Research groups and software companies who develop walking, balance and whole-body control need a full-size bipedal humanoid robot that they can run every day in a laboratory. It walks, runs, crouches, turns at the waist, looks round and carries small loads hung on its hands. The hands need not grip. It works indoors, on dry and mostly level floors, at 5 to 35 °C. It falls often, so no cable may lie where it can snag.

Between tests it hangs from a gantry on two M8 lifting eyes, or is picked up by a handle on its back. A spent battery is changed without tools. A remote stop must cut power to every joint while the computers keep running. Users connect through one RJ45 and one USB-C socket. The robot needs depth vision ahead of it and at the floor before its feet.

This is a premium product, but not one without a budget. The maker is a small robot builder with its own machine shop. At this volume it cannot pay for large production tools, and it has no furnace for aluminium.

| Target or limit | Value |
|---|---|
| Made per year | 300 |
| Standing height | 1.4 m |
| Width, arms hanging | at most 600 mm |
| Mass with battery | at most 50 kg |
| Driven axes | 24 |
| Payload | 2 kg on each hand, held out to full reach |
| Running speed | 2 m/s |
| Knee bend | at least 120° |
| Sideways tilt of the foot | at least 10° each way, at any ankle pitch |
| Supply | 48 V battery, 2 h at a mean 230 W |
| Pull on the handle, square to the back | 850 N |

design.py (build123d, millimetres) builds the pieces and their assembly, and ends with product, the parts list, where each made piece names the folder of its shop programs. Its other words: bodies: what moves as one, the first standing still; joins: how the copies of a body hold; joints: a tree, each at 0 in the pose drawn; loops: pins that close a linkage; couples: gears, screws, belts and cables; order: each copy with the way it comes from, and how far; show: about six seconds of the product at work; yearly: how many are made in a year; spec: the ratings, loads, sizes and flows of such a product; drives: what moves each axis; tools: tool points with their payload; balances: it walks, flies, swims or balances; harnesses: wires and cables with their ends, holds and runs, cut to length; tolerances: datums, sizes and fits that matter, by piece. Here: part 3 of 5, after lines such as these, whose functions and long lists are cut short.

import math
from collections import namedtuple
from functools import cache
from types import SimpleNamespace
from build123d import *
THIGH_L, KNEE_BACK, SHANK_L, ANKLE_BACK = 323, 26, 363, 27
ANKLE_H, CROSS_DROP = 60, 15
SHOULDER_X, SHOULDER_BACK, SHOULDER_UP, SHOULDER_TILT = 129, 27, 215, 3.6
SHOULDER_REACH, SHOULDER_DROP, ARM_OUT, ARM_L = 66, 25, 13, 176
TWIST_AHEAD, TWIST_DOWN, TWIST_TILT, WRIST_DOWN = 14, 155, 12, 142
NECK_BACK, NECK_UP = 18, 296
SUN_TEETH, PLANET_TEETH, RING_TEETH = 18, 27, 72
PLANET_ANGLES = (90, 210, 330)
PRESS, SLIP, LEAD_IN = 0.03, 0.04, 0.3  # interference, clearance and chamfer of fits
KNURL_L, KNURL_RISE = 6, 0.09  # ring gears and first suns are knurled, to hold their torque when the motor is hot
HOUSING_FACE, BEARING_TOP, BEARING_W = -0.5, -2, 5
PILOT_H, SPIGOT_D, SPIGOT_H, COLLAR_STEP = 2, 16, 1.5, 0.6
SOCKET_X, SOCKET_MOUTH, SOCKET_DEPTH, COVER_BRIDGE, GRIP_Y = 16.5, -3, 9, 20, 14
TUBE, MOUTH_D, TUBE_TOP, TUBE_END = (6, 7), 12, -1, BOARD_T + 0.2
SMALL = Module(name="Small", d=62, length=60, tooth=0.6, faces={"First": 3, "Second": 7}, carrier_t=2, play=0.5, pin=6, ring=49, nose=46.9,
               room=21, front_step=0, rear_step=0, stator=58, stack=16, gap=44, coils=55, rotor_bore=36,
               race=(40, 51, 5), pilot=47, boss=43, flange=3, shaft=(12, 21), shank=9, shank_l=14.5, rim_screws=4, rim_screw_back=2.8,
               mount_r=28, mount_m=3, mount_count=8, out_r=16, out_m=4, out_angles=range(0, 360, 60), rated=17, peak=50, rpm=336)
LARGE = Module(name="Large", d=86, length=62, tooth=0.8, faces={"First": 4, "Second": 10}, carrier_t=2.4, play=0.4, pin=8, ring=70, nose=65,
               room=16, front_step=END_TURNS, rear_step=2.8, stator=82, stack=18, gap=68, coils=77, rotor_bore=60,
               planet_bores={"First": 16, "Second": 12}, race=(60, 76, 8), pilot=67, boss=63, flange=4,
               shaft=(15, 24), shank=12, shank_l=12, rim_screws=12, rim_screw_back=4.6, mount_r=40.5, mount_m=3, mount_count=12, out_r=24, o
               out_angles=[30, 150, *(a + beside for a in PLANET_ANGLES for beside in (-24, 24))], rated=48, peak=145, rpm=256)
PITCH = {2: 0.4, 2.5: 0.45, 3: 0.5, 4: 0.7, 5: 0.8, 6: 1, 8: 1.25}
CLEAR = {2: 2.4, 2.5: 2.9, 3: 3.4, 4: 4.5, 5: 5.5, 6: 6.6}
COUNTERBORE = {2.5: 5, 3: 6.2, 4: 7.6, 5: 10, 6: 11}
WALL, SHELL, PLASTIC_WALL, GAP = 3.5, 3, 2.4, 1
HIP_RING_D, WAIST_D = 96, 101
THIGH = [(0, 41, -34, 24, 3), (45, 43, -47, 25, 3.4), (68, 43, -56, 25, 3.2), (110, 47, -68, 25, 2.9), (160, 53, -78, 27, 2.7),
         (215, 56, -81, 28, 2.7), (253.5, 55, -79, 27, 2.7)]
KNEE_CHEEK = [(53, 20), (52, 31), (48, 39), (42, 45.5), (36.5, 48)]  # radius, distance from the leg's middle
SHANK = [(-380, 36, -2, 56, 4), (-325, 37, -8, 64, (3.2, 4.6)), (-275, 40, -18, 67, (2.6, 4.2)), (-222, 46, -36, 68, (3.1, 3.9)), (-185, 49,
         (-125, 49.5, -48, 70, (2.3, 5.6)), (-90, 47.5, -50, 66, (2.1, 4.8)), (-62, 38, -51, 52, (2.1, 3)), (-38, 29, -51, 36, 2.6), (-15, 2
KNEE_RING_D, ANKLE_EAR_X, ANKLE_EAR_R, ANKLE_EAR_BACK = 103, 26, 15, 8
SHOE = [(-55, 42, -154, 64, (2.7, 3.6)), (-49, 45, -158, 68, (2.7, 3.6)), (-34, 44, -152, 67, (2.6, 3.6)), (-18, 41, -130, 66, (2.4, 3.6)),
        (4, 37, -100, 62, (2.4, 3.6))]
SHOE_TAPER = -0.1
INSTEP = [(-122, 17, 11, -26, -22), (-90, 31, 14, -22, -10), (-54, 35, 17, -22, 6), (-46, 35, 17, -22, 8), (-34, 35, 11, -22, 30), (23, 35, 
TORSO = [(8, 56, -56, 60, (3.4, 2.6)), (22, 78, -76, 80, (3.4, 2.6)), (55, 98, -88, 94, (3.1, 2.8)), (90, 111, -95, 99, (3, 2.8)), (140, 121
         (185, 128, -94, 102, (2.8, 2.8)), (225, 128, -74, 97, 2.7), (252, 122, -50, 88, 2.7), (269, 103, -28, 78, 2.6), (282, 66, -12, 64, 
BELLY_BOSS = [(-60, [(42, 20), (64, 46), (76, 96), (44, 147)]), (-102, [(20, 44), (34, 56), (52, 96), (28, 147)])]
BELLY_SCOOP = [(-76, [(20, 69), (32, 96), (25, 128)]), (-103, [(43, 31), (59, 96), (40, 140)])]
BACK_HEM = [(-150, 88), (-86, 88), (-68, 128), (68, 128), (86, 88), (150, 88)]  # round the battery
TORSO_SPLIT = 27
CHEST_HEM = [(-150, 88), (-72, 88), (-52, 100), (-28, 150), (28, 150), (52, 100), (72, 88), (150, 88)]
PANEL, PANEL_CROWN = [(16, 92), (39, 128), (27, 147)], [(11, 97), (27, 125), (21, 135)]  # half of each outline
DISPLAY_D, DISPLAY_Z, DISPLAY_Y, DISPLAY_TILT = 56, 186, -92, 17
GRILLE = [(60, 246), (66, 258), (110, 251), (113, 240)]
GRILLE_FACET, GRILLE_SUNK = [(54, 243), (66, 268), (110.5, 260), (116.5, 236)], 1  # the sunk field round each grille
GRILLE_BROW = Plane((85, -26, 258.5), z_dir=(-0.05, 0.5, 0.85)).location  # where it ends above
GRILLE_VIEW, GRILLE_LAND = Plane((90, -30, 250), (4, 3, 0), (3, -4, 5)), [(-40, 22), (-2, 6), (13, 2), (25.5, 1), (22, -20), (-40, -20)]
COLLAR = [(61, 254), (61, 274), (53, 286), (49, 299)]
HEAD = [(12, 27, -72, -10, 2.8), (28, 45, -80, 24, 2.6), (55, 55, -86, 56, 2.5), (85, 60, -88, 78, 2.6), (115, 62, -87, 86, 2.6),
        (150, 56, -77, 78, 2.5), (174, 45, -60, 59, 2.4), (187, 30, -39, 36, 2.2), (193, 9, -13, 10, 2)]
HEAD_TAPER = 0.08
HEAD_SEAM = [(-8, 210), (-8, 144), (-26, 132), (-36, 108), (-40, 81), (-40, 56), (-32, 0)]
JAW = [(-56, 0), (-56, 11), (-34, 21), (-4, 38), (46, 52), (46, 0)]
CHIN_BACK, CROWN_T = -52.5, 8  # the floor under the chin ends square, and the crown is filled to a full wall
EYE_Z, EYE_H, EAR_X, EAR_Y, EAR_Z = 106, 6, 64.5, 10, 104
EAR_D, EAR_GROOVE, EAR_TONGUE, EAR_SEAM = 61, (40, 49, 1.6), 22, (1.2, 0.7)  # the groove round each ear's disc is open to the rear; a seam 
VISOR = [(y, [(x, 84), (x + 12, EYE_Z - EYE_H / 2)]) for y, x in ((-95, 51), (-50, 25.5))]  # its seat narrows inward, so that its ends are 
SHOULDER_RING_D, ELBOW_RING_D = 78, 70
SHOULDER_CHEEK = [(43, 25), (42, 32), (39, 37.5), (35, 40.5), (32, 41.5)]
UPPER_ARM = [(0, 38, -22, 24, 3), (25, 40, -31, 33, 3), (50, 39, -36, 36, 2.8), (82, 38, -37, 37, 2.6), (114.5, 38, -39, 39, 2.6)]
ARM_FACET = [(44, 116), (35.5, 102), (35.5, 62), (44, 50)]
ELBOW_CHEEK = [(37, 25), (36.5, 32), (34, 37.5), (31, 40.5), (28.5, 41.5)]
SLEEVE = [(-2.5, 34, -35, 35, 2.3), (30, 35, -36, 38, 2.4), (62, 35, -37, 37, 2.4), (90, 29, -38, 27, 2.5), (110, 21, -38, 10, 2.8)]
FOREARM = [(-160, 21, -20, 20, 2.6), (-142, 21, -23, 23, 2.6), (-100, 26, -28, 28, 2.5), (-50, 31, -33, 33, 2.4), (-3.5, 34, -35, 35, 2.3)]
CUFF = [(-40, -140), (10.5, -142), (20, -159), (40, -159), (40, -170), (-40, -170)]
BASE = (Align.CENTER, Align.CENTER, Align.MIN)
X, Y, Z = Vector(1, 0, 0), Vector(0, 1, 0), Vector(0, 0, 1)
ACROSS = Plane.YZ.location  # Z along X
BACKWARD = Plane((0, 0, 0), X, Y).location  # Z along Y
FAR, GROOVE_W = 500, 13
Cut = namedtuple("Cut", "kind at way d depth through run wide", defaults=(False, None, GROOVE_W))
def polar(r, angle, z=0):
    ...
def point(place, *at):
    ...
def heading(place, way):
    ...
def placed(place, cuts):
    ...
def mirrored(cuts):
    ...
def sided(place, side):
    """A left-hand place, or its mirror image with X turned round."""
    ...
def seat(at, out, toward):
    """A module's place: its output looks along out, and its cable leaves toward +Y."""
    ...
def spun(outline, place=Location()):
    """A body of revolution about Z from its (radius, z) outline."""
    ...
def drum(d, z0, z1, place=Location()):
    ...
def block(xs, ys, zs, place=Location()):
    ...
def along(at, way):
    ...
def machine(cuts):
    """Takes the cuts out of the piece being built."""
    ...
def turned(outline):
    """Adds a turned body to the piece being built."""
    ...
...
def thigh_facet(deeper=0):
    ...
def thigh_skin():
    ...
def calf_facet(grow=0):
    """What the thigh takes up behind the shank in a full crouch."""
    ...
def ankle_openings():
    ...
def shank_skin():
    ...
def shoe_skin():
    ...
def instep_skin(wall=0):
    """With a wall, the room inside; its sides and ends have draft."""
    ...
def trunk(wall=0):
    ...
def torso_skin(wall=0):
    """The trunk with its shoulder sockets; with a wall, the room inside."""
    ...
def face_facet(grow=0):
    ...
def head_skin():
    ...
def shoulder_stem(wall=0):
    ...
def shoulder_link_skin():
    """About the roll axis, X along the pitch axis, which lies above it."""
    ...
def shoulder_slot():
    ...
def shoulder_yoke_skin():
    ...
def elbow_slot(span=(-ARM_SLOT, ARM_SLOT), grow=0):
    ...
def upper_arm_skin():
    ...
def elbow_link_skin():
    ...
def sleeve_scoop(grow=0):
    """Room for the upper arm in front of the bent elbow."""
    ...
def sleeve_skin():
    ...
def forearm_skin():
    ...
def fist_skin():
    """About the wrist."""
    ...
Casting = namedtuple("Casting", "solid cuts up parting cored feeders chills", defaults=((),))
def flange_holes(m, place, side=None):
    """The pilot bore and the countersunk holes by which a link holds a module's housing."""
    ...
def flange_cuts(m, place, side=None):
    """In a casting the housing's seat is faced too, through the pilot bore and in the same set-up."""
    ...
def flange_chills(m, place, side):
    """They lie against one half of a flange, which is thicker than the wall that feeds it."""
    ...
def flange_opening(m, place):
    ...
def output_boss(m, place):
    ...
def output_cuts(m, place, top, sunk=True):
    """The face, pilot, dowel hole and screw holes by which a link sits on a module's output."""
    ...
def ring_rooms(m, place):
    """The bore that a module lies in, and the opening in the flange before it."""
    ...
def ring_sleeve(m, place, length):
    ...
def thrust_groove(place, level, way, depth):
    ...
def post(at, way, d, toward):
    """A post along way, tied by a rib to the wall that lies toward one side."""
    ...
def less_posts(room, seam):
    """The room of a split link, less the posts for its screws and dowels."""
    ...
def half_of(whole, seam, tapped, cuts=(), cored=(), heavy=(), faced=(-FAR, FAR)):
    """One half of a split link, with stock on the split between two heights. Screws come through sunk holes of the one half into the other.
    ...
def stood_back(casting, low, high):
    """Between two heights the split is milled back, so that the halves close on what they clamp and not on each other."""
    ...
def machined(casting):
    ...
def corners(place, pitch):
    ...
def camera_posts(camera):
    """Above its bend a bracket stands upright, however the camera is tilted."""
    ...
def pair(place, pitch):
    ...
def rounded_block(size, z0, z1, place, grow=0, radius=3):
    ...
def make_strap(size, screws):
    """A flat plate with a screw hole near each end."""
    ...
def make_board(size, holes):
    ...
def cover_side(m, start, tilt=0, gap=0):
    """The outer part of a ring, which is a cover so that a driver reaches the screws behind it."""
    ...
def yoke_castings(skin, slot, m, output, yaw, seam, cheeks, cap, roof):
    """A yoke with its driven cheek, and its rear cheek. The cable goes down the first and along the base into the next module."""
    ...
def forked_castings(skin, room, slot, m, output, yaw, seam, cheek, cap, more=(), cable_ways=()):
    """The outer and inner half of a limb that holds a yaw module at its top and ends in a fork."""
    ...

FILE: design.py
@cache
def thigh_castings():
    top = THIGH[-1][0]
    collar = slab(Z, top - THRUST_H - 5, FAR) - drum(SMALL.d + 1, -30, 9, HIP_YAW_HOUSING * Rot(0, 0, 20))
    room = body(THIGH, SHELL).cut(thigh_facet(SHELL), collar, drum(CABLE_POST_D, -60, 0, HIP_YAW_ANCHOR))
    past_lip = drum(LARGE.d + 2 * BUNDLE_D + 4, -LARGE.length - GAP, LARGE.rear_plate, KNEE_OUTPUT)  # the shank's cable sweeps round in it
    halves = forked_castings(thigh_skin(), room, knee_slot, LARGE, KNEE_OUTPUT, HIP_YAW_HOUSING, THIGH_SEAM, KNEE_CHEEK, KNEE_CAP_D, cable_ways=[past_lip])
    groove = thrust_groove(HIP_YAW_HOUSING, SMALL.flange_top, -Z, THRUST_H)
    outer, inner = (half._replace(cuts=half.cuts + groove, feeders=[*half.feeders, *((Vector(0, y - KNEE_BACK, top - 5) + half.up * STOCK, 26) for y in (42, -42))])
                    for half in halves)
    heavy = [(HIP_YAW_ANCHOR.position, 20), (Vector(KNEE_SLOT[1], *KNEE_ROOT), RISER_D), (Vector(THIGH_SEAM.dowels[0]), RISER_D)]
    return outer._replace(feeders=outer.feeders + heavy, chills=[(Vector(KNEE_ROOT_SKIN, *KNEE_ROOT), 30)]), inner


@cache
def make_thigh_outer():
    return machined(thigh_castings()[0])


@cache
def make_thigh_inner():
    return machined(thigh_castings()[1])


@cache
def upper_arm_castings():
    room = body(UPPER_ARM, SHELL) - front_view(ARM_FACET, grow=SHELL)
    cap_screws = placed(ELBOW_OUTPUT, [Cut("tap", polar(CAP_SCREW_R, a, ELBOW_CHEEK[-1][1] - ARM_FACE - CAP_SUNK), -Z, 3, 6.5) for a in CAP_SCREW_ANGLES])
    halves = forked_castings(upper_arm_skin(), room, elbow_slot, SMALL, ELBOW_OUTPUT, SHOULDER_YAW_HOUSING, UPPER_ARM_SEAM, ELBOW_CHEEK, ELBOW_CAP_D, cap_screws)
    return [half._replace(chills=flange_chills(SMALL, SHOULDER_YAW_HOUSING, -half.up)) for half in halves]


@cache
def make_upper_arm_outer():
    return machined(upper_arm_castings()[0])


@cache
def make_upper_arm_inner():
    return machined(upper_arm_castings()[1])


# ---------------------------------------------------------------- shank and ankle
def mount_posts(drive):
    return [point(drive, p + Z * SMALL.flange_top) for p in ANKLE_MOUNT_EARS]


@cache
def shank_castings():
    """The shank with the whole knee ring, and the calf cover on its inner side. Each carries one ankle module and one ear of the ankle."""
    ankle, ring = Vector(0, ANKLE_BACK, -SHANK_L), KNEE_RING_D / 2
    ear = Pos(ankle) * (side_view([(-60, -30), (17, -30), (17, 4), (3, 16), (3, 45), (-2, EAR_TOP), (-60, EAR_TOP)]) & front_view(EAR_SECTION))
    room = body(SHANK, SHELL).cut(calf_facet(SHELL), drum(KNEE_RING_D + 11, -FAR, FAR, ACROSS), block((-FAR, FAR), (-FAR, -4), (-ring - 6, FAR)), *both(ear))
    room -= [side_view(HAUNCH, HAUNCH_FROM), front_view(SIDE_HAUNCH)]
    for drive in ANKLE_DRIVES.values():
        room -= [post(p, X, 13, -Y) & block((-FAR, FAR), (-FAR, FAR), (SMALL.flange_top - STOCK, FAR), drive) for p in mount_posts(drive)]
        room -= drum(NEEDLE_BOSS_D, NEEDLE_FROM - STOCK, FAR, drive)
    room = less_posts(room, SHANK_SEAM)
    cored = [*ring_rooms(LARGE, KNEE_HOUSING), block((KNEE_SLOT[0], 4), (-20, -12), (-62, -30))]
    with BuildPart() as whole:
        add(shank_skin())
        add(room, mode=Mode.SUBTRACT)
        add([ring_sleeve(LARGE, KNEE_HOUSING, 20), *both(drum(BUSH_FLANGE[0], ANKLE_EAR_X, EAR_FACE + EAR_PAD, Pos(ankle) * ACROSS))])
        add([*cored, drum(ROD_SCOOP_D, 0, ROD_SCOOP_H, ROD_SCOOP)], mode=Mode.SUBTRACT)
    halves = []
    for way, drive in zip((X, -X), ANKLE_DRIVES.values()):
        boss = point(drive, 0, 0, NEEDLE_FROM)
        cuts = [Cut("flat", ankle + way * ANKLE_EAR_X, way, BUSH_FLANGE[0] + 1, BUSH_SUNK), Cut("bore", ankle + way * (ANKLE_EAR_X + BUSH_SUNK), way, BUSH_D, 11, True),
                Cut("flat", boss - way * STOCK, way, NEEDLE_BOSS_D + 2, STOCK), Cut("bore", boss, way, NEEDLE_D - PRESS, JOURNAL_END + 0.7 - NEEDLE_FROM)]
        for p in mount_posts(drive):
            cuts += [Cut("flat", p - way * STOCK, way, 18, STOCK), Cut("bore", p, way, DOWEL_BUSH[1], DOWEL_BUSH_IN), Cut("tap", p, way, 6, 12.6)]
        heavy = [(ankle + way * ANKLE_EAR_X + Z * 20, 30), (boss, NEEDLE_BOSS_D + 3), *((p, RISER_D) for p in mount_posts(drive))]
        halves.append(half_of(whole.part, SHANK_SEAM, way == X, cuts, cored + ankle_openings(), heavy, (-FAR, -ring - 9)))
    (shank, cover), above = halves, slab(Z, -ring - 6.3, FAR)
    knee = side_view([(-70, 70), (-70, -ring - 6), (70, -ring - 6), (70, 70)], KNEE_SLOT[0] + GAP, 0)
    return (shank._replace(solid=shank.solid + (whole.part & knee), cuts=[*shank.cuts, *flange_cuts(LARGE, KNEE_HOUSING)],
                           feeders=[*shank.feeders, *((Vector(KNEE_SLOT[0] + GAP, y, -49.5), 30) for y in (-38, -4))]),
            cover._replace(solid=(cover.solid - above).solids().sort_by(SortBy.VOLUME)[-1], cored=[above, *ankle_openings()]))


@cache
def make_shank():
    return machined(shank_castings()[0])


@cache
def make_calf_cover():
    return machined(shank_castings()[1])


def ankle_mount_blank():
    with BuildPart() as plate:
        with BuildSketch(Plane.XY.offset(HOUSING_FACE)) as outline:
            Circle(SMALL.d / 2 + 2)
            for ear in ANKLE_MOUNT_EARS:
                SlotCenterPoint(ear * 0.75, ear, 13)
            fillet([v for v in outline.vertices() if abs(Vector(v).length - SMALL.d / 2 - 2) < 0.01 and v.Y > 1], 3)
            Circle(SMALL.pilot / 2 - STOCK, mode=Mode.SUBTRACT)
            with Locations(ANKLE_MOUNT_EARS):
                Circle(CLEAR[6] / 2, mode=Mode.SUBTRACT)
        extrude(amount=SMALL.flange)
    return plate.part


def ankle_mount_cuts():
    """A dowel bush round each of its two screws takes the rod's push."""
    return [*flange_holes(SMALL, Location()), *(Cut("ream", ear + Z * SMALL.flange_top, -Z, DOWEL_BUSH[1], SMALL.flange, True) for ear in ANKLE_MOUNT_EARS)]


def make_ankle_mount():
    with BuildPart() as mount:
        add(ankle_mount_blank())
        machine(ankle_mount_cuts())
    return mount.part


def round_journal(d, root):
    return Cut("groove", Z * JOURNAL_END, -Z, d + 2 * GROOVE_W, JOURNAL_END - root)

def crank_casting():
    hub, r, eye = SMALL.boss / 2, JOURNAL_D / 2 + STOCK, Vector(0, CRANK_L, CRANK_T)
    with BuildPart() as crank:
        with BuildSketch(Plane.XY.offset(SMALL.link_face)) as arm:
            Polygon((-19, 6), (19, 6), (5.5, CRANK_L + 7), (-5.5, CRANK_L + 7), align=None)
            fillet(arm.vertices().group_by(Axis.Y)[-1], 6)
        extrude(amount=CRANK_HUB - SMALL.link_face)
        add(spun([(0, CRANK_HUB), (6.4, CRANK_HUB), (4.8, CRANK_T + STOCK), (0, CRANK_T + STOCK)], Pos(0, CRANK_L, 0)))
        turned([(0, -STOCK), (hub, -STOCK), (hub, CRANK_HUB - 1), (hub - 3, CRANK_HUB), (r + 0.2, CRANK_HUB), (r, JOURNAL_END - 2.4), (r - 1.8, JOURNAL_END), (0, JOURNAL_END)])
    face, pilot, *holes = output_cuts(SMALL, Location(), CRANK_HUB)
    cuts = [face, pilot._replace(depth=SPIGOT_H + 0.5, through=False), *holes, round_journal(JOURNAL_D + JOURNAL_STOCK, CRANK_HUB),
            Cut("flat", eye + Z * STOCK, -Z, 12, STOCK), Cut("ream", eye, -Z, BALL_BORE + 0.02, CRANK_BOLT_PILOT + PITCH[BALL_BORE]), Cut("tap", eye, -Z, BALL_BORE, CRANK_T - SMALL.link_face, True)]
    return Casting(crank.part, cuts, -Z, -CRANK_HUB + 1, [], [(-Z * STOCK, 28)])


def make_ankle_crank():
    """Its journal is hardened and ground: the needles run on it."""
    casting = crank_casting()
    return machined(casting._replace(cuts=[*casting.cuts, round_journal(JOURNAL_D, NEEDLE_FROM - 0.5)]))


def crank_bolt_outline():
    """From its tip to under its head, which is z = 0."""
    r = BALL_BORE / 2 - 0.01
    return [(r - 0.7, -CRANK_BOLT_L), (r, 0.7 - CRANK_BOLT_L), (r, 0)]


def make_crank_bolt():
    """At 12 N m it clamps the rod's ball on the crank with 11 kN; its plain shank fits the ball and a pilot above the crank's thread."""
    key, height = CRANK_BOLT_HEAD
    with BuildPart() as bolt:
        turned([(0, -CRANK_BOLT_L), *crank_bolt_outline(), (0, 0)])
        with BuildSketch():
            RegularPolygon(key / 2, 6, major_radius=False)
        extrude(amount=height)
    return bolt.part


def rod_span(drive):
    """From ball to ball, with crank and sole level."""
    crank = point(drive, 0, -CRANK_L, CRANK_T + BALL_W / 2)
    return round((crank - Vector(math.copysign(FOOT_PIN_X, crank.X), ANKLE_BACK + CRANK_L, -SHANK_L)).length, 1)


def rod_end_outline():
    """One end of an ankle rod, from its tip: M6 thread, relief and shoulder."""
    return [(2.3, 0), (3, -0.7), (3, 2 - ROD_THREAD), (2.3, 2 - ROD_THREAD), (2.3, -ROD_THREAD), (ROD_D / 2, -ROD_THREAD)]


def rod_tip(drive):
    return rod_span(drive) / 2 - EYE_REACH + ROD_IN


def make_ankle_rod(drive):
    tip = rod_tip(drive)
    end = [(0, tip), *((r, tip + z) for r, z in rod_end_outline())]
    with BuildPart() as rod:
        turned([*end, *((r, -z) for r, z in reversed(end))])
    return rod.part


def cross_casting():
    half, side = ANKLE_EAR_X + BUSH_SUNK - BUSH_FLANGE[1] - BUSH_PLAY + STOCK, CROSS_T / 2 + CROSS_GROUND
    with BuildPart() as cross:
        add(front_view([(-half, 8), (-half, -8), (-8, -8), (-8, -CROSS_DROP - 8), (8, -CROSS_DROP - 8), (8, -8), (half, -8), (half, 8)], -side, side, radius=2))
        add(side_view(whole_outline([(side, -FAR), (side, 8 - CROSS_BEVEL), (side - CROSS_BEVEL, 8)])), mode=Mode.INTERSECT)
    cuts = [Cut("ream", Vector(0, CROSS_T / 2, -CROSS_DROP), -Y, PIN_D - PRESS, CROSS_T + CROSS_GROUND, True), *(Cut("flat", way * half, -way, 26, STOCK) for way in (-X, X)),
            Cut("ream", X * (half - STOCK), -X, PIN_D - PRESS, 2 * (half - STOCK), True)]
    return Casting(cross.part, cuts, Y, 0, [], [(Vector(0, side, -3), 32)])


def make_ankle_cross():
    """Both sides are ground: they run between the flanges of the foot's bushes."""
    casting = cross_casting()
    sides = [Cut("flat", way * (CROSS_T / 2 + CROSS_GROUND), -way, 2 * PITCH_PIN_L, CROSS_GROUND) for way in (-Y, Y)]
    return machined(casting._replace(cuts=casting.cuts + sides))


def dowel_bush_outline():
    """One end is pressed into the shank; the mount slips over the other."""
    bore, d, length = DOWEL_BUSH
    tight, free = (d + PRESS) / 2, (d - SLIP) / 2
    return [(bore / 2, length), (free - LEAD_IN, length), (free, length - LEAD_IN), (free, DOWEL_BUSH_IN - 0.2), (tight, DOWEL_BUSH_IN - 0.5), (tight, LEAD_IN),
            (tight - LEAD_IN, 0), (bore / 2, 0)]


def make_dowel_bush():
    with BuildPart() as bush:
        turned(dowel_bush_outline())
    return bush.part


# ---------------------------------------------------------------- foot
def foot_casting():
    sole, floor, lug, tail = SOLE_T - ANKLE_H, FOOT_FLOOR, FOOT_LUG - STOCK, HEEL_LUG_W / 2
    edge = [*((x + 0.4, y - 0.4) for y, x, *_ in INSTEP[:3]), (35.4, 23), (29, 40), (24, 51), (15, 58)]
    toe = prism(Plane.XY, [(-26, -140), (-12, -148), (12, -148), (26, -140), (33, -112), (20, -127), (-20, -127), (-33, -112)], sole - 1, -40, radius=1)
    with BuildPart() as foot:
        add(shoe_skin())
        add([prism(Plane.XY, whole_outline(edge), floor, 30), toe], mode=Mode.SUBTRACT)
        add(front_view([(-10, floor - 4), (10, floor - 4), (10, 10 - CROSS_DROP), (-10, 10 - CROSS_DROP)], -lug - 10, -lug, radius=4))
        add(side_view([(lug, floor - 2), (CRANK_L + HEEL_LUG_R, floor - 2), (CRANK_L + HEEL_LUG_R, 0), (CRANK_L - HEEL_LUG_R, 0), (CRANK_L - 12, -5), (lug, -5)], -tail, tail))
        add(drum(2 * HEEL_LUG_R, -tail, tail, Pos(0, CRANK_L, 0) * ACROSS))
        add(both(side_view([(-114, floor - 1), (-114, floor + 5), (-50, -29), (lug + 2, -29), (lug + 2, floor - 1)], *FOOT_RIB_X)))
        add([block((-6, 6), (p.Y - 5, p.Y + 5), (floor, p.Z)) for p in INSTEP_SCREWS])
    rear = Vector(0, CRANK_L + HEEL_LUG_R, -CROSS_DROP)
    cuts = [Cut("flat", rear + Y * 34, -Y, BUSH_D + 0.5, 20), Cut("ream", rear, -Y, BUSH_D, rear.Y + lug + 10, True),
            Cut("ream", Vector(tail, CRANK_L, 0), -X, HEEL_SLEEVE_D, HEEL_LUG_W, True), Cut("slot", Z * (10 - CROSS_DROP), -Z, 2 * FOOT_LUG, 22, run=X * 22),
            *(Cut("flat", Vector(0, p.Y, sole), Z, COUNTERBORE[3], p.Z - 3 - sole) for p in INSTEP_SCREWS), *(Cut("drill", p, -Z, CLEAR[3], 3, True) for p in INSTEP_SCREWS)]
    return Casting(foot.part, cuts, -Z, -floor, [], [(Vector(0, 22, sole), 50), *((Vector(x, -95, sole), 28) for x in (34, -34))], [(Vector(0, CRANK_L, 8), 30)])


def make_foot():
    return machined(foot_casting())


def heel_sleeve_outline():
    """The heel's bolt clamps both rods' balls against its ends, and it spreads their push over the lug."""
    half = FOOT_PIN_X - BALL_W / 2
    end = [(BALL_BORE / 2, half), (HEEL_NECK_D / 2, half), (HEEL_NECK_D / 2, half - HEEL_NECK_L), ((HEEL_SLEEVE_D + PRESS) / 2, half - HEEL_SPACER_T)]
    return [*end, *((r, -z) for r, z in reversed(end))]


def make_heel_sleeve():
    with BuildPart() as tube:
        turned(heel_sleeve_outline())
    return tube.part


def heel_spacer_outline():
    """The ball's face is z = 0; the bolt's head or its nut bears on the wide end."""
    bore, neck, r = BALL_BORE / 2 + 0.02, HEEL_NECK_D / 2, HEEL_SLEEVE_D / 2
    return [(bore, 0), (neck, 0), (neck, HEEL_NECK_L), (r, HEEL_SPACER_T - 0.3), (r, HEEL_SPACER_T), (bore, HEEL_SPACER_T)]


def make_heel_spacer():
    with BuildPart() as spacer:
        turned(heel_spacer_outline())
    return spacer.part


def make_instep():
    posts = [spun([(0, 0), (2.8, 0), (3.2, 30), (0, 30)], Pos(p)) for p in INSTEP_SCREWS]
    with BuildPart() as instep:
        add(instep_skin())
        add(instep_skin(PLASTIC_WALL) - posts, mode=Mode.SUBTRACT)
        add([drum(2.3, 0, 9, Pos(p)) for p in INSTEP_SCREWS], mode=Mode.SUBTRACT)
    return instep.part


def make_sole():
    z, half, front, back, fullness = SHOE[0]
    edge = oval(0, -half, half, front, back, *fullness, SHOE_TAPER, count=36)
    with BuildPart() as sole:
        with BuildSketch():
            with BuildLine():
                for k in range(0, len(edge), 2):
                    ThreePointArc(edge[k - 2], edge[k - 1], edge[k])
            make_face()
            with Locations([(p.X, p.Y) for p in INSTEP_SCREWS]):  # for the driver
                Circle(COUNTERBORE[3] / 2 + 0.4, mode=Mode.SUBTRACT)
        extrude(amount=SOLE_T)
    return sole.part


# ---------------------------------------------------------------- shoulder
def shoulder_link_casting():
    window = cover_side(SMALL, SHOULDER_COVER_FROM, SHOULDER_COVER_TILT)
    cored = [*ring_rooms(SMALL, SHOULDER_ROLL_HOUSING), block((-37, -20), (0, 60), (SOCKET_X - 4, SOCKET_X + 4))]
    with BuildPart() as link:
        add(shoulder_link_skin())
        add(cover_side(SMALL, -90, SHOULDER_COVER_TILT), mode=Mode.SUBTRACT)
        add([output_boss(SMALL, SHOULDER_PITCH_OUTPUT * Rot(0, 0, 20)), ring_sleeve(SMALL, SHOULDER_ROLL_HOUSING, ARM_FACE + SMALL.flange_top + SHOULDER_COVER_FROM)])
        add(cored, mode=Mode.SUBTRACT)
    access = placed(SHOULDER_PITCH_OUTPUT, [Cut("flat", Z * 60, -Z, 2 * SMALL.out_r + 8.5, 48)])
    cuts = [*access, *output_cuts(SMALL, SHOULDER_PITCH_OUTPUT, 12), *flange_cuts(SMALL, SHOULDER_ROLL_HOUSING)]
    return Casting(link.part, cuts, Y, 0, [*cored, Pos(0, -1, 0) * window], [(Vector(-35, ARM_SLOT - GAP, 28), 24), (Vector(-60, 0, SHOULDER_DROP), 40)])


@cache
def make_shoulder_link():
    return machined(shoulder_link_casting())


@cache
def make_shoulder_cover():
    rib = point(SHOULDER_ROLL_HOUSING, 0, 0, SMALL.rear_plate).Y
    with BuildPart() as cover:
        add(shoulder_link_skin())
        add(cover_side(SMALL, -90, SHOULDER_COVER_TILT, 0.2), mode=Mode.INTERSECT)
        add([drum(SMALL.d, -FAR, FAR, BACKWARD), drum(SMALL.d + 2 * SLEEVE_WALL + 2.4, -FAR, SHOULDER_COVER_FROM + 0.3, BACKWARD),
             drum(SHOULDER_RING_D - 2 * PLASTIC_WALL, SHOULDER_COVER_FROM + 4, rib - 4, BACKWARD), drum(SMALL.d + 2.6, rib, FAR, BACKWARD)], mode=Mode.SUBTRACT)
        add(shoulder_stem(PLASTIC_WALL) & block((-FAR, -9), (SHOULDER_COVER_FROM + 4, rib - 4), (0, FAR)), mode=Mode.SUBTRACT)
    return cover.part


@cache
def shoulder_yoke_castings():
    return yoke_castings(shoulder_yoke_skin(), shoulder_slot(), SMALL, SHOULDER_ROLL_OUTPUT, SHOULDER_YAW_OUTPUT, SHOULDER_YOKE_SEAM,
                         [SHOULDER_CHEEK[-1][1]] * 2, SHOULDER_CAP_D, -SHOULDER_RING_D / 2 - YOKE_GAP)


@cache
def make_shoulder_yoke():
    return machined(shoulder_yoke_castings()[0])


@cache
def make_shoulder_cheek():
    return machined(shoulder_yoke_castings()[1])


# ---------------------------------------------------------------- forearm
def elbow_link_casting():
    cored = [*ring_rooms(SMALL, ELBOW_HOUSING), block((-40, -8), (SOCKET_X - 3.5, SOCKET_X + 3.5), (-FAR, -20))]
    with BuildPart() as link:
        add(elbow_link_skin())
        add(ring_sleeve(SMALL, ELBOW_HOUSING, 10))
        add(cored, mode=Mode.SUBTRACT)
    holes = [Cut("drill", Vector(p) + X * TONGUE_W / 2, -X, CLEAR[4], TONGUE_W, True) for p in SLEEVE_SEAM.through]
    return Casting(link.part, [*flange_cuts(SMALL, ELBOW_HOUSING), *holes], -X, 0, cored, [(Vector(-TONGUE_W / 2, 2, -54), 24), (Vector(0, -18, -75), 40)])


@cache
def make_elbow_link():
    return machined(elbow_link_casting())


@cache
def sleeve_castings():
    """The two halves that clamp the elbow link's tongue and hold the twist module."""
    room = less_posts((TWIST * body(SLEEVE, 2.5)).cut(sleeve_scoop(2.5), drum(200, CAST_SEAT, 20, TWIST_HOUSING)), SLEEVE_SEAM)
    cored = [block((-TONGUE_W / 2, TONGUE_W / 2), (-60, TONGUE_BACK + 0.3), (TONGUE_END - 0.3, 0)), flange_opening(SMALL, TWIST_HOUSING)]
    with BuildPart() as whole:
        add(sleeve_skin())
        add(room, mode=Mode.SUBTRACT)
        add(cored, mode=Mode.SUBTRACT)
    outer, inner = (half_of(whole.part, SLEEVE_SEAM, way == X, flange_cuts(SMALL, TWIST_HOUSING, way), cored)._replace(chills=flange_chills(SMALL, TWIST_HOUSING, way))
                    for way in (X, -X))
    return stood_back(outer, -140, -30), inner


@cache
def make_sleeve_outer():
    return machined(sleeve_castings()[0])


@cache
def make_sleeve_inner():
    return machined(sleeve_castings()[1])


@cache
def forearm_castings():
    """The forearm with its whole base, and the guard that closes its outer side and clamps the fist."""
    room = less_posts(body(FOREARM, 2.5) & slab(Z, 7 - WRIST_DOWN, FOREARM_BASE), FOREARM_SEAM)
    slit = TANG[1] / 2 + 0.3
    socket = Pos(0, 0, -WRIST_DOWN) * side_view(whole_outline([(slit, -30), (slit, 3), (7, 3), (7, TANG[2] + 1)]), -TANG[0] / 2, TANG[0] / 2)
    with BuildPart() as whole:
        add(forearm_skin())
        add([room, socket], mode=Mode.SUBTRACT)
        add(output_boss(SMALL, TWIST_OUTPUT * Rot(0, 0, 20)))
    faced, base = (-FAR, FOREARM_BASE - 3), slab(Z, FOREARM_BASE - 0.3, FAR)
    arm = half_of(whole.part, FOREARM_SEAM, False, output_cuts(SMALL, TWIST_OUTPUT, -FOREARM_BASE, sunk=False), [socket], faced=faced)
    guard = half_of(whole.part, FOREARM_SEAM, True, cored=[socket, base, front_view(CUFF) & slab(X, 0, CUFF[2][0])])
    arm = arm._replace(solid=arm.solid + (whole.part & block((0, FAR), (-FAR, FAR), (FOREARM_BASE, FAR))), chills=[(Z * STOCK, 50), (Z * FOREARM_BASE, 50)])
    return arm, stood_back(guard._replace(solid=guard.solid - base), -180, -60)


@cache
def make_forearm():
    return machined(forearm_castings()[0])


@cache
def make_forearm_guard():
    return machined(forearm_castings()[1])


def fist_core_blank():
    with BuildPart() as core:
        with BuildSketch() as outline:
            Polygon(*reversed(FIST_CORE), align=None)
            fillet(outline.vertices(), 3)
        extrude(amount=TANG[1])
    return core.part


def fist_core_cuts():
    return [Cut("drill", Vector(TANG[0] / 2, z + WRIST_DOWN, TANG[1] / 2), -X, CLEAR[3], TANG[0], True) for *_, z in FOREARM_SEAM.through]


def make_fist_core():
    """It carries the load from the fingers to the forearm; the rubber is moulded over it."""
    with BuildPart() as core:
        add(fist_core_blank())
        machine(fist_core_cuts())
    return core.part


@cache
def make_fist():
    with BuildPart() as fist:
        add(fist_skin())
        add(FIST_CORE_PLACE * fist_core_blank(), mode=Mode.SUBTRACT)
    return fist.part


# ---------------------------------------------------------------- torso
def equipment_posts():
    """Where the board, the computers and the cable bar are screwed to the frame's web, and the way into each post."""
    seats = [(POWER_PLACE, POWER_HOLES), *((place, holes) for place, _, holes in COMPUTERS.values())]
    return [(p, -heading(place, Z)) for place, holes in seats for p in corners(place, holes)] + [(p, -Y) for p in pair(CABLE_BAR_PLACE, CABLE_BAR_SCREWS)]


def battery_bay(play):
    (w, _, h), z = BATTERY, BATTERY_PLACE.position.Z
    return front_view([(-w / 2, z - h / 2), (w / 2, z - h / 2), (w / 2, z + h / 2), (-w / 2, z + h / 2)], grow=play, radius=8 + play)


def side_unit_holes(size):
    return [Vector(s * (size[0] / 2 - 5), s * (size[1] / 2 + 4)) for s in (1, -1)]


def side_unit_cuts():
    return [Cut("tap", point(place, p), heading(place, -Z), 3, 7, True) for place, size in SIDE_UNITS.values() for p in side_unit_holes(size)]


def torso_frame_casting():
    outline, deck, ceiling = whole_outline(FRAME), FRAME[2][1], BATTERY_PLACE.position.Z + BATTERY[2] / 2 + BAY_PLAY
    driver_way = block((-DRIVER_WAY[0] / 2, DRIVER_WAY[0] / 2), (DRIVER_WAY[1], 90), (ceiling - 1, deck + 2))
    cradles = [(SHOULDER_PITCH_HOUSING, 50), (sided(SHOULDER_PITCH_HOUSING, -1), 50), (NECK_HOUSING, NECK_UP - FRAME[-1][1] + FRAME_WALL)]
    with BuildPart() as frame:
        add(front_view(outline, FRAME_FRONT, FRAME_BACK))
        add(block((-FAR, FAR), (-FAR, FRAME_WEB[0]), (deck, FAR)), mode=Mode.SUBTRACT)
        hollow = front_view(outline, grow=-FRAME_WALL)
        add([battery_bay(BAY_PLAY), driver_way, hollow & slab(Z, FRAME[0][1] + FRAME_WALL, FRAME[1][1]), hollow & block((-FAR, FAR), (FRAME_WEB[1], FAR), (deck, FAR))], mode=Mode.SUBTRACT)
        add(wheel(WAIST_D, SMALL.link_face, FRAME[0][1] - 0.3, Rot(0, 0, 40), 0.5))
        foot = block((-FRAME[0][0], FRAME[0][0]), (FRAME_FRONT, FRAME_BACK), (SMALL.link_face + 1, FRAME[0][1]))
        add([foot & drum(WAIST_D - 1, 0, FAR, Rot(0, 0, 40)), output_boss(SMALL, WAIST_OUTPUT * Rot(0, 0, 20))])
        add([drum(MOUNT_D, -length, SMALL.flange_top, place * Rot(0, 0, 90)) for place, length in cradles])
        add([drum(16, FRAME[-1][1] - 2, EYEBOLT_Z, Pos(x, TORSO_SPLIT, 0) * Rot(0, 0, 90)) for x in (EYEBOLT_X, -EYEBOLT_X)])
        add([block((x - 5, x + 5), (FRAME_WEB[0], y), (z - 5, z + 6)) for x, y, z in BACK_SCREWS + BELLY_SCREWS])
        add([drum(8, 0, abs(p.Y - FRAME_WEB[0] - 1), along(p, way)) for p, way in equipment_posts()])
        for x, zs in ((EYEBOLT_X - 8.5, (240, FRAME[-1][1])), (EYEBOLT_X + 3, (FRAME[3][1], 184))):
            add(both(block((x, FRAME[-1][0]), (FRAME_WEB[0], TORSO_SPLIT), zs)))
        for place, _ in cradles:
            add([block((-SMALL.d / 2 - 0.5, SMALL.d / 2 + 0.5), (-60, 60), (-SMALL.length - CRADLE_PLAY, CAST_SEAT), place)], mode=Mode.SUBTRACT)
        _, front, level = BATTERY_PLUG.position
        add(side_view([(front, level - 8), (front, deck), (FRAME_FRONT, deck), (FRAME_FRONT, ceiling), (front + BRIDGE_T, ceiling), (front + BRIDGE_T, level - 8)], -17, 17))
        ways = [*(front_view(whole_outline([(32, low), (32, high)]), radius=4) for low, high in FRAME_WINDOWS),
                rounded_block(PLUG_BODY, -BRIDGE_T, 0, BATTERY_PLUG, PLUG_FLOAT + 0.3, 0)]
        add([*ways, block((-24, 24), (-FAR, FAR), (FRAME[1][1] - 1, 60))], mode=Mode.SUBTRACT)
    shoulder = flange_cuts(SMALL, SHOULDER_PITCH_HOUSING)
    waist = output_cuts(SMALL, WAIST_OUTPUT, FRAME[0][1] + FRAME_WALL, sunk=False) + thrust_groove(WAIST_OUTPUT, SMALL.link_face, Z, THRUST_SEAT)
    cuts = [*(Cut("tap", p, way, 3, 7.2) for p, way in equipment_posts()), *(Cut("drill", p, -Y, CLEAR[5], FRAME_WEB[1] - FRAME_WEB[0], True) for p in FRAME_HOLES),
            *(Cut("tap", point(BATTERY_PLUG, p), Y, 3, BRIDGE_T, True) for p in KEEPER_SCREWS),
            *(Cut("tap", Vector(p), -Y, 4, 9.1) for p in BACK_SCREWS + BELLY_SCREWS), *waist, *flange_cuts(SMALL, NECK_HOUSING),
            *(Cut("tap", Vector(x, TORSO_SPLIT, EYEBOLT_Z), -Z, 8, EYEBOLT_L + 2) for x in (EYEBOLT_X, -EYEBOLT_X)), *shoulder, *mirrored(shoulder)]
    cored = [block((-60, 60), (0, 90), (-60, FRAME[0][1])), block((-60, 60), (NECK_BACK, 90), (FRAME[-1][1], FAR)),
             block((-18, 18), (front + BRIDGE_T, 9), (level - 9, ceiling + 1)), driver_way,
             front_view([(-48, 10), (48, 10), (62, 38), (62, 124), (84, 176), (84, 250), (-84, 250), (-84, 176), (-62, 124), (-62, 38)], FRAME_WEB[0] + 1, 90)]
    feeders = [*((Vector(x, FRAME_BACK, z), 26) for x, _, z in BACK_SCREWS), *((Vector(s * x, 0, z), 40) for x, z in ((38, 250), (62, 118), (41, 33)) for s in (1, -1)),
               *((Vector(s * x, 0, z), d) for x, z, d in ((EYEBOLT_X, EYEBOLT_RISER_Z, 24), (SHOULDER_X - 1, 238, RISER_D)) for s in (1, -1))]
    return Casting(frame.part, cuts, Y, TORSO_SPLIT, cored, feeders,
                   [(-Z * STOCK, 60), (Z * (FRAME[0][1] + FRAME_WALL), 30), (Vector(0, DRIVER_WAY[1] - 10, ceiling), 30),
                    *((Vector(s * x, TORSO_SPLIT, z), 40) for x, z in ((100, 181.5), (133.5, 184), (108, 254.7)) for s in (1, -1)),
                    *((Vector(s * EYEBOLT_X, *EYEBOLT_ROOT), 24) for s in (1, -1))])


def make_torso_frame():
    casting = torso_frame_casting()
    return machined(casting._replace(cuts=casting.cuts + side_unit_cuts()))


def glide_places():
    """Two strips on the bay's floor, two on its ceiling and one on each side."""
    middle, (w, _, h) = Vector(0, (FRAME_FRONT + FRAME_BACK) / 2, BATTERY_PLACE.position.Z), BATTERY
    walls = [*((X * x, way, h) for x in (GLIDE_X, -GLIDE_X) for way in (Z, -Z)), *((Vector(), way, w) for way in (X, -X))]
    return [seat(middle + aside - way * (size / 2 + BAY_PLAY), way, Y) for aside, way, size in walls]


def make_plug_keeper():
    w, h = (size + 2 * PLUG_FLOAT for size in PLUG_PLATE)
    with BuildPart() as keeper:
        with BuildSketch():
            with Locations((0, -h / 2 - KEEPER_WALL)):
                RectangleRounded(w + 2 * KEEPER_WALL, h / 2 + KEEPER_WALL + KEEPER_SCREWS[0].Y + 5, 4, align=(Align.CENTER, Align.MIN))
            RectangleRounded(*(size + 2 * PLUG_FLOAT + 1 for size in PLUG_BODY), 1, mode=Mode.SUBTRACT)
            with Locations(KEEPER_SCREWS):
                Circle(CLEAR[3] / 2, mode=Mode.SUBTRACT)
        extrude(amount=KEEPER_H)
        with BuildSketch():
            RectangleRounded(w, h, 4)
        extrude(amount=PLUG_FLANGE + 0.2, mode=Mode.SUBTRACT)
    return keeper.part


def over_hem(hem, gap=0):
    return front_view([*hem, (hem[-1][0], 400), (hem[0][0], 400)], grow=gap)


def collar_room():
    return drum(2 * COLLAR[0][0] + 0.6, COLLAR[0][1], 400, Pos(0, NECK_BACK, 0) * Rot(0, 0, 70)) + block((-COLLAR[0][0] - 0.3, COLLAR[0][0] + 0.3), (NECK_BACK, TORSO_SPLIT + 1), (COLLAR[0][1], 400))


def frame_posts(spots):
    return [drum(12, 0, FAR, along(p, Y)) for p in spots]


def frame_screw_holes(casting, spots):
    sunk = [drum(COUNTERBORE[4] + 0.4, SEAM_GRIP, FAR, along(p, Y)) for p in spots]
    return casting._replace(solid=casting.solid.cut(*sunk), cuts=[*casting.cuts, *(Cut("drill", Vector(p), Y, CLEAR[4], SEAM_GRIP, True) for p in spots)])


def grille_window(grow=0):
    return front_view(GRILLE, -FAR, 0, grow=grow, radius=1.5)


@cache
def chest_shell():
    room = less_posts(torso_skin(SHELL) - slab(Z, TORSO[-1][0] - SHELL, FAR), CHEST_SEAM) - frame_posts(BACK_SCREWS)
    low, (x, _, z) = HANDLE_PAD[0] + 1, BACK_SCREWS[0]
    room -= both(side_view([(120, low), (120, z), (64, z), (84, low)], HANDLE_X + HANDLE_W / 2 - 2, x - 3))  # ribs from the handle's pads to the frame's posts
    room -= drum(DISPLAY_D + 12, -FAR, 0, Pos(0, 0, DISPLAY_Z - 2) * BACKWARD) & drum(200, -10, 50, DISPLAY)
    return torso_skin() - room - chest_openings()


def chest_openings():
    return [collar_room(), *both(drum(MOUNT_D + 0.6, -8, 10, SHOULDER_PITCH_HOUSING * Rot(0, 0, 20))),
            *both(Pos(EYEBOLT_X, TORSO_SPLIT, 0) * prism(Plane.XY, whole_outline([(8.5, -15), (8.5, 15)]), 262, 400, radius=6))]


def chest_casting():
    cored = [*both(grille_window()), drum(26, -FAR, 0, Pos(0, 0, DISPLAY_Z - 2) * BACKWARD)]
    fields = both(front_view(GRILLE_FACET, -FAR, 0, radius=3) - block((-FAR, FAR), (-FAR, FAR), (0, FAR), GRILLE_BROW))
    with BuildPart() as chest:
        add(chest_shell() & over_hem(CHEST_HEM))
        add([field - Pos(0, GRILLE_SUNK, -GRILLE_SUNK / 2) * trunk() for field in fields], mode=Mode.SUBTRACT)
        add(cored, mode=Mode.SUBTRACT)
    recess = placed(DISPLAY, [Cut("flat", Z * 8, -Z, DISPLAY_D + 4.2, 15)])
    return half_of(chest.part, CHEST_SEAM, True, recess, [*chest_openings(), *cored, slab(Z, 0, 200) - over_hem(CHEST_HEM)], [(point(DISPLAY, 0, y, 0), 26) for y in (23, -23)])

def back_casting():
    vents = [front_view([(-36, z), (36, z), (36, z + 4), (-36, z + 4)], 60, FAR, radius=1.5) for z in range(150, 200, 10)]
    low, high = HANDLE_X - HANDLE_W / 2, HANDLE_X + HANDLE_W / 2
    feet, port = [p - Y * HANDLE_W for p in HANDLE_SCREWS], rounded_block(PORT, -20, FAR, PORT_PLACE, 0.5, 1)
    with BuildPart() as back:
        add(chest_shell() & over_hem(BACK_HEM))
        add(both(block((low, high), (HANDLE_FOOT - HANDLE_W, HANDLE_FOOT), HANDLE_PAD)))
        add(rounded_block((2 * HANDLE_X, PORT_FLANGE[1] + 6), -PORT_RIM, PORT_FLANGE[2], PORT_PLACE))
        add([*vents, port, rounded_block(PORT_FLANGE, 0, 10, PORT_PLACE, 0.5)], mode=Mode.SUBTRACT)
    cored = [*chest_openings(), *vents, port, slab(Z, 0, 200) - over_hem(BACK_HEM)]
    cuts = [*(Cut("tap", p, Y, 6, HANDLE_W, True) for p in feet), *(Cut("tap", p - Y * PORT_RIM, Y, 3, PORT_RIM, True) for p in pair(PORT_PLACE, PORT_SCREWS))]
    return frame_screw_holes(half_of(back.part, CHEST_SEAM, False, cuts, cored, [(p, 22) for p in feet]), BACK_SCREWS)


@cache
def belly_shell():
    room = less_posts(trunk(2 + SHELL) & slab(Z, TORSO[0][0] + 2 * SHELL, 170), BELLY_SEAM) - frame_posts(BELLY_SCREWS)
    return (trunk(2) & slab(Z, 0, 160)) - room


def belly_casting(front):
    hem = over_hem(CHEST_HEM if front else BACK_HEM, 0.4)
    frame = front_view(whole_outline([(53, 0), (53, 16), FRAME[1]]), FRAME_FRONT - 0.4, FRAME_BACK, grow=0.4)
    cored = [hem, frame] + ([] if front else [battery_bay(BAY_PLAY + 0.5), battery_bay(LATCH_OUT + BAY_PLAY) & BATTERY_PLACE * slab(Z, -12, 12)])
    with BuildPart() as belly:
        add(belly_shell())
        if front:
            add((Pos(0, -9, 0) * trunk(2) & frustum(BELLY_BOSS) - frustum(BELLY_SCOOP)) - trunk(3))
            add(front_view(whole_outline(PANEL), PANEL_Y[1], -86, grow=-1, radius=5) - front_view(whole_outline(PANEL), grow=-5, radius=2))
            add(front_view(whole_outline(PANEL), -FAR, PANEL_Y[1], grow=0.4, radius=6), mode=Mode.SUBTRACT)
        add(cored, mode=Mode.SUBTRACT)
    casting = half_of(belly.part, BELLY_SEAM, front, cored=cored, heavy=[(Z * z, 26) for z in (PANEL[-1][1] - 4, 51) if front])
    return casting if front else frame_screw_holes(casting, BELLY_SCREWS)


def make_chest():
    return machined(chest_casting())


def make_back():
    return machined(back_casting())


def make_belly_front():
    return machined(belly_casting(True))


def make_belly_rear():
    return machined(belly_casting(False))


def make_chest_panel():
    (front, back), inside = PANEL_Y, lambda half: [(x - 2.5, z + dz) for (x, z), dz in zip(half, (2.5, 0, -3))]
    with BuildPart() as panel:
        add(frustum([(back, PANEL), (back - 2, PANEL), (front, PANEL_CROWN)], 6))
        add(frustum([(back, inside(PANEL)), (front + 2, inside(PANEL_CROWN))], 3), mode=Mode.SUBTRACT)
    return panel.part


@cache
def make_speaker_grille():
    with BuildPart() as grille:
        add(Pos(0, 1.2, 0) * (chest_shell() & grille_window()))
        add(prism(GRILLE_VIEW, GRILLE_LAND, -FAR, FAR), mode=Mode.INTERSECT)
        add([block((x, x + 1.2), (-FAR, 0), (z, z + 6)) for x in range(70, 108, 4) for z in [248 - (x - 70) // 7]], mode=Mode.SUBTRACT)
    return grille.part


def bezel_outline():
    r = DISPLAY_D / 2
    return [(r + 0.1, -7), (r + 2, -7), (r + 2, 2.5), (r + 1, 3.5), (r - 1, 3.5), (r - 9, 1.8), (r - 9, 1), (r + 0.1, 1)]


def make_display_bezel():
    with BuildPart() as bezel:
        turned(bezel_outline())
    return bezel.part


def collar_outline():
    """It sits on the frame, round the neck's cradle."""
    top, bore = COLLAR[-1][1], MOUNT_D / 2 + 0.2
    return [(COLLAR[0][0], COLLAR[0][1] + 0.5), (COLLAR[1][0] - 0.5, COLLAR[1][1]), *COLLAR[2:], (bore, top), (bore, top - 2.8),
            *((r - PLASTIC_WALL - 0.5, z - 2.8 * (z == top)) for r, z in COLLAR[:0:-1]), (COLLAR[0][0] - PLASTIC_WALL, COLLAR[0][1] + 0.5)]


def make_collar():
    with BuildPart() as collar:
        turned(collar_outline())
    return collar.part


def handle_casting():
    (y, z), (low, high), half, back = HANDLE_TIP, HANDLE_PAD, HANDLE_X + HANDLE_W / 2, HANDLE_FOOT + HANDLE_T
    profile = [(HANDLE_FOOT, low), (back, low), (back, high), (y, z - 10), (y, z), (y - 8, z), (HANDLE_FOOT, high + 10)]
    with BuildPart() as handle:
        add(side_view(profile, -half, half, radius=2))
        add(front_view(whole_outline([(half - HANDLE_W, 150), (half - HANDLE_W, z - HANDLE_W)]), radius=6), mode=Mode.SUBTRACT)
    holes = [Cut("drill", p, Y, CLEAR[6], HANDLE_T, True) for p in HANDLE_SCREWS]
    under = side_view([(HANDLE_FOOT + 3, 150), (HANDLE_FOOT + 3, high + 5), (y - 4, z - 5), (y - 4, 400), (200, 400), (200, 150)])
    return Casting(handle.part, holes, Y, y - 4, [under], [(Vector(x, *spot), 28) for spot in ((y, z - 5), (back, high - 16)) for x in (HANDLE_X, -HANDLE_X)])


def make_handle():
    return machined(handle_casting())


# ---------------------------------------------------------------- head
def neck_post_casting():
    r, floor = NECK_D / 2, SMALL.link_face + FRAME_WALL
    with BuildPart() as neck:
        turned([(0, SMALL.link_face), (r, SMALL.link_face), (r, NECK_H), (r - 2, NECK_H), (r - 2, floor), (0, floor)])
        add(side_view([(-60, 24), (-20, 40), (20, NECK_H + 1), (-60, NECK_H + 1)]), mode=Mode.SUBTRACT)
        add([output_boss(SMALL, NECK_OUTPUT), *(block((x - 5, x + 5), (y - 11, y), (SMALL.link_face, NECK_H)) for x, y, _ in SKULL_SCREWS)])
    cuts = [*output_cuts(SMALL, NECK_OUTPUT, floor), *(Cut("tap", Vector(p), -Y, 4, 11, True) for p in SKULL_SCREWS)]
    return Casting(neck.part, cuts, Z, floor - 1, [], [(Z * floor, 30), *((Vector(x, y - 5, NECK_H), RISER_D) for x, y, _ in SKULL_SCREWS)])


def make_neck_post():
    return machined(neck_post_casting())


@cache
def head_shell():
    chin = block((-FAR, FAR), (-FAR, CHIN_BACK), (0, HEAD[0][0] + PLASTIC_WALL))
    room = body(HEAD, PLASTIC_WALL, HEAD_TAPER).cut(chin, slab(Z, HEAD[-1][0] - CROWN_T, FAR), face_facet(PLASTIC_WALL))
    with BuildPart() as shell:
        add(head_skin())
        add(wheel(EAR_D, -EAR_X, EAR_X, Pos(0, EAR_Y, EAR_Z) * ACROSS, 2.5))
        posts = [*(drum(10, 0, FAR, along(p, Y)) for p in FACE_SCREWS), *(drum(8, 0, FAR, along(p, -Y)) for p in FACE_SCREWS + camera_posts(HEAD_CAMERA))]
        add(room.cut(*posts[:4]).cut(*posts[4:], *frame_posts(SKULL_SCREWS)), mode=Mode.SUBTRACT)
        add([drum(NECK_D + 1, 0, NECK_H + 1, Rot(0, 0, 50)), block((-20, 20), (0, SKULL_SCREWS[0][1]), (0, NECK_H + 1)), side_view(JAW)], mode=Mode.SUBTRACT)
    return shell.part


def face_side():
    return side_view([*HEAD_SEAM, (-150, 0), (-150, HEAD_SEAM[0][1])])


def eye_band(play=0):
    return block((-FAR, FAR), (-FAR, -46), (EYE_Z - EYE_H / 2, EYE_Z + EYE_H / 2 + play))


def make_face_shell():
    with BuildPart() as face:
        add(head_shell() & face_side())
        add([eye_band(0.4), frustum(VISOR)], mode=Mode.SUBTRACT)
        add([drum(2.3, 0, 9, along(p, -Y)) for p in FACE_SCREWS + camera_posts(HEAD_CAMERA)], mode=Mode.SUBTRACT)
    return face.part


def make_skull():
    with BuildPart() as skull:
        add(head_shell() - face_side())
        ear, (disc, rim, depth), (wide, deep) = Pos(0, EAR_Y, EAR_Z) * ACROSS, EAR_GROOVE, EAR_SEAM
        groove = ear * make_ring(disc, rim, EAR_X - depth, FAR) - block((0, FAR), (-EAR_TONGUE / 2, EAR_TONGUE / 2), (0, FAR), ear)
        seam = block((-wide / 2, wide / 2), (-FAR, -EAR_D / 2 - 0.5), (NECK_D / 2 + 3, FAR), ear) - Pos(-deep, 0, 0) * body(HEAD, taper=HEAD_TAPER)
        add([*both(groove), *both(seam)], mode=Mode.SUBTRACT)
        for spots, m, grip in ((FACE_SCREWS, 3, 3), (SKULL_SCREWS, 4, SEAM_GRIP)):
            add([drum(d, start, FAR, along(p, Y)) for p in spots for d, start in ((CLEAR[m], 0), (COUNTERBORE[m] + 0.4, grip))], mode=Mode.SUBTRACT)
        for (x, _, z), (y, angle) in zip(FACE_SCREWS[::2], WELL_MOUTHS):
            add(both(block((0, FAR), (y, FAR), (-COUNTERBORE[3] / 2, COUNTERBORE[3] / 2), Pos(x, 0, z) * Rot(0, -angle, 0))), mode=Mode.SUBTRACT)
    return skull.part


def make_visor():
    with BuildPart() as visor:
        add(Pos(0, 1, 0) * head_shell() & frustum(VISOR))
    return visor.part


def make_light_guide():
    with BuildPart() as guide:
        add(head_skin() & eye_band())
        add(block((-EYE_LAMP[0] / 2 - 1, EYE_LAMP[0] / 2 + 1), (EYE_LAMP_Y, 0), (0, FAR)), mode=Mode.SUBTRACT)
    return guide.part


# ---------------------------------------------------------------- bought units
def make_gear_set_ring(m):
    with BuildPart() as ring:
        turned(stepped_ring(m, m.tooth * RING_TEETH + 0.2, m.ring + KNURL_RISE))
    return ring.part


def make_gear_set_sun(m):
    with BuildPart() as sun:
        bore, pitch, shank, face = TUBE[1] / 2 + 0.2, m.tooth * SUN_TEETH / 2 - 0.1, (m.shank + KNURL_RISE) / 2, m.faces["First"]
        turned([(bore, face), (pitch, face), (pitch, 0), (shank, 0), (shank, -m.shank_l), (bore, -m.shank_l)])
    return sun.part


def make_gear_set_stages(m):
    """Both stages at their pitch circles: six planets, the first carrier with the second sun, and the pins for the output carrier."""
    first, second = m.faces.values()
    with BuildPart() as stages:
        for z, d, height in ((m.stage_1, m.tooth * PLANET_TEETH - 0.2, first), (m.stage_2, m.tooth * PLANET_TEETH + 0.1, second), (m.stage_1, m.pin + PRESS, -m.stage_1 - 0.5)):
            with Locations([polar(m.orbit, a, z) for a in PLANET_ANGLES]):
                Cylinder(d / 2, height, align=BASE)
        add([spun(first_carrier_outline(m), Pos(0, 0, m.carrier)), drum(m.tooth * SUN_TEETH - 0.4, m.carrier, m.stage_2 + second)])
        Hole(TUBE[1] / 2 + 0.2)
    return stages.part


def make_rod_eye():
    (collar, flats, length), r, floor = EYE_COLLAR, EYE_SHANK / 2, EYE_REACH - EYE_THREAD
    with BuildPart() as eye:
        add(spun([(0, 8), (r, 8), (r, EYE_REACH - length - 1.5), (collar / 2, EYE_REACH - length), (collar / 2, EYE_REACH), (3, EYE_REACH), (3, floor), (0, floor)], BACKWARD))
        faces = [(0, EYE_W / 2), (EYE_D / 2 + 0.5, EYE_W / 2), (EYE_D / 2 + 3, flats / 2), (EYE_REACH, flats / 2)]
        add(side_view([*faces, *((y, -z) for y, z in reversed(faces))]), mode=Mode.INTERSECT)
        add(wheel(EYE_D, -EYE_W / 2, EYE_W / 2, Rot(0, 0, -90), 0.8))
        Sphere(BALL_D / 2 + 0.04, mode=Mode.SUBTRACT)
    return eye.part


def make_rod_ball():
    with BuildPart() as ball:
        Sphere(BALL_D / 2)
        Cylinder(BALL_D, BALL_W, mode=Mode.INTERSECT)
        Hole(3)
    return ball.part


def make_cable_clamp():
    with BuildPart() as clamp:
        Box(CHANNEL_W, 6, CLAMP_H, align=BASE)
        add(drum(BUNDLE_D, -3, 3, Pos(0, 0, CLAMP_H / 2) * BACKWARD), mode=Mode.SUBTRACT)
    return clamp.part


def make_battery():
    with BuildPart() as pack:
        Box(*BATTERY)
        fillet(pack.edges().filter_by(Axis.Y), 8)
        chamfer(pack.faces().sort_by(Axis.Y)[-1].edges(), 3)
        add(block((-30, 30), (BATTERY[1] / 2 - 12, FAR), (8, 24)), mode=Mode.SUBTRACT)  # grip
        add(spun([(7, 0), (8, 0), (8, 2), (7, 2)], along((0, BATTERY[1] / 2, -14), -Y)), mode=Mode.SUBTRACT)  # round its button
        add(both(block((0, BATTERY[0] / 2 + LATCH_OUT), (FRAME_FRONT - 8, FRAME_FRONT - 0.1), (-10, 10), Pos(0, -BATTERY_PLACE.position.Y, 0))))  # sprung latches, drawn in by the grip
        add(block(*((-size / 2 - 0.3, size / 2 + 0.3) for size in PLUG_BODY), (-PLUG_NOSE, 0), BATTERY_PLACE.inverse() * BATTERY_PLUG), mode=Mode.SUBTRACT)  # socket
        chamfer(pack.faces().sort_by(Axis.Y)[0].inner_wires()[0].edges(), PLUG_FUNNEL)
    return pack.part


def make_battery_plug():
    with BuildPart() as plug:
        with BuildSketch():
            RectangleRounded(*PLUG_PLATE, 4)
            with Locations([(x, 0) for x in PLUG_EARS]):
                Circle(CLEAR[3] / 2, mode=Mode.SUBTRACT)
        extrude(amount=PLUG_FLANGE)
        with Locations((0, 0, -PLUG_NOSE)):
            Box(*PLUG_BODY, PLUG_NOSE + BRIDGE_T + 0.5, align=BASE)
    return plug.part


def make_computer(size, holes):
    """A board on its base plate, under a finned sink with a fan."""
    with BuildPart() as computer:
        add(make_board(size[:2], holes))
        Box(holes[0] - 10, size[1] - 6, size[2], align=BASE)
        with Locations((0, 0, size[2] - 8)):
            Cylinder(19, 8, align=BASE, mode=Mode.SUBTRACT)
            with GridLocations(0, 6, 1, 8):
                Box(size[0], 3, 8, align=BASE, mode=Mode.SUBTRACT)
            Cylinder(8, 7, align=BASE)
    return computer.part


def make_depth_camera():
    """Its eyes are a lens and an infrared lamp."""
    with BuildPart() as camera:
        Box(*CAMERA, align=(Align.CENTER, Align.MAX, Align.CENTER))
        fillet(camera.edges().filter_by(Axis.Y), 4)
        add([*(drum(3, 0, 7, along((s * CAMERA_SCREWS / 2, 0, 0), -Y)) for s in (1, -1)), *(drum(8, 0, 1, along((x, -CAMERA[1], 0), Y)) for x in CAMERA_EYES)], mode=Mode.SUBTRACT)
    return camera.part


def make_display():
    with BuildPart() as display:
        turned([(0, -7), (DISPLAY_D / 2, -7), (DISPLAY_D / 2, 1), (0, 1)])
    return display.part


def make_case(size):
    with BuildPart() as case:
        Box(*size, align=(Align.CENTER, Align.MAX, Align.CENTER))
        fillet(case.edges().filter_by(Axis.Y), size[2] / 5)
    return case.part


def make_side_unit(size):
    """A case on a foot with two holes."""
    with BuildPart() as unit:
        Box(size[0], size[1] + 15, SIDE_UNIT_FOOT, align=BASE)
        Box(*size, align=BASE)
        chamfer(unit.edges().filter_by(Axis.X).group_by(Axis.Z)[-1], 2)
        with Locations(side_unit_holes(size)):
            Hole(CLEAR[3] / 2)
    return unit.part


def make_data_port():
    with BuildPart() as port:
        add([make_strap(PORT_FLANGE, PORT_SCREWS), rounded_block(PORT, -PORT[2], 0, Location(), radius=1)])
        with BuildSketch(Plane.XY.offset(PORT_FLANGE[2])):  # RJ45, IEC 60603-7
            with Locations((PORT_SOCKETS["ethernet"], 0)):
                Rectangle(11.9, 6.9)
                Rectangle(4.1, 6.5, align=(Align.CENTER, Align.MIN))
        extrude(amount=-14, mode=Mode.SUBTRACT)
        with BuildSketch(Plane.XY.offset(PORT_FLANGE[2])):  # USB Type-C
            with Locations((PORT_SOCKETS["usb"], 0)):
                SlotOverall(8.34, 2.56, rotation=90)
                Rectangle(0.7, 6.69, mode=Mode.SUBTRACT)
        extrude(amount=-6.2, mode=Mode.SUBTRACT)
    return port.part


def make_eyebolt():
    with BuildPart() as bolt:
        turned([(0, -EYEBOLT_L), (4, -EYEBOLT_L), (4, 0), (8, 0), (8, 2), (5, 5), (0, 5)])
        with Locations((0, 0, 17)):
            Torus(13.15, 3.15, rotation=(0, 90, 0))
    return bolt.part


# ---------------------------------------------------------------- where each link stands
SIDES = {"left": 1, "right": -1}
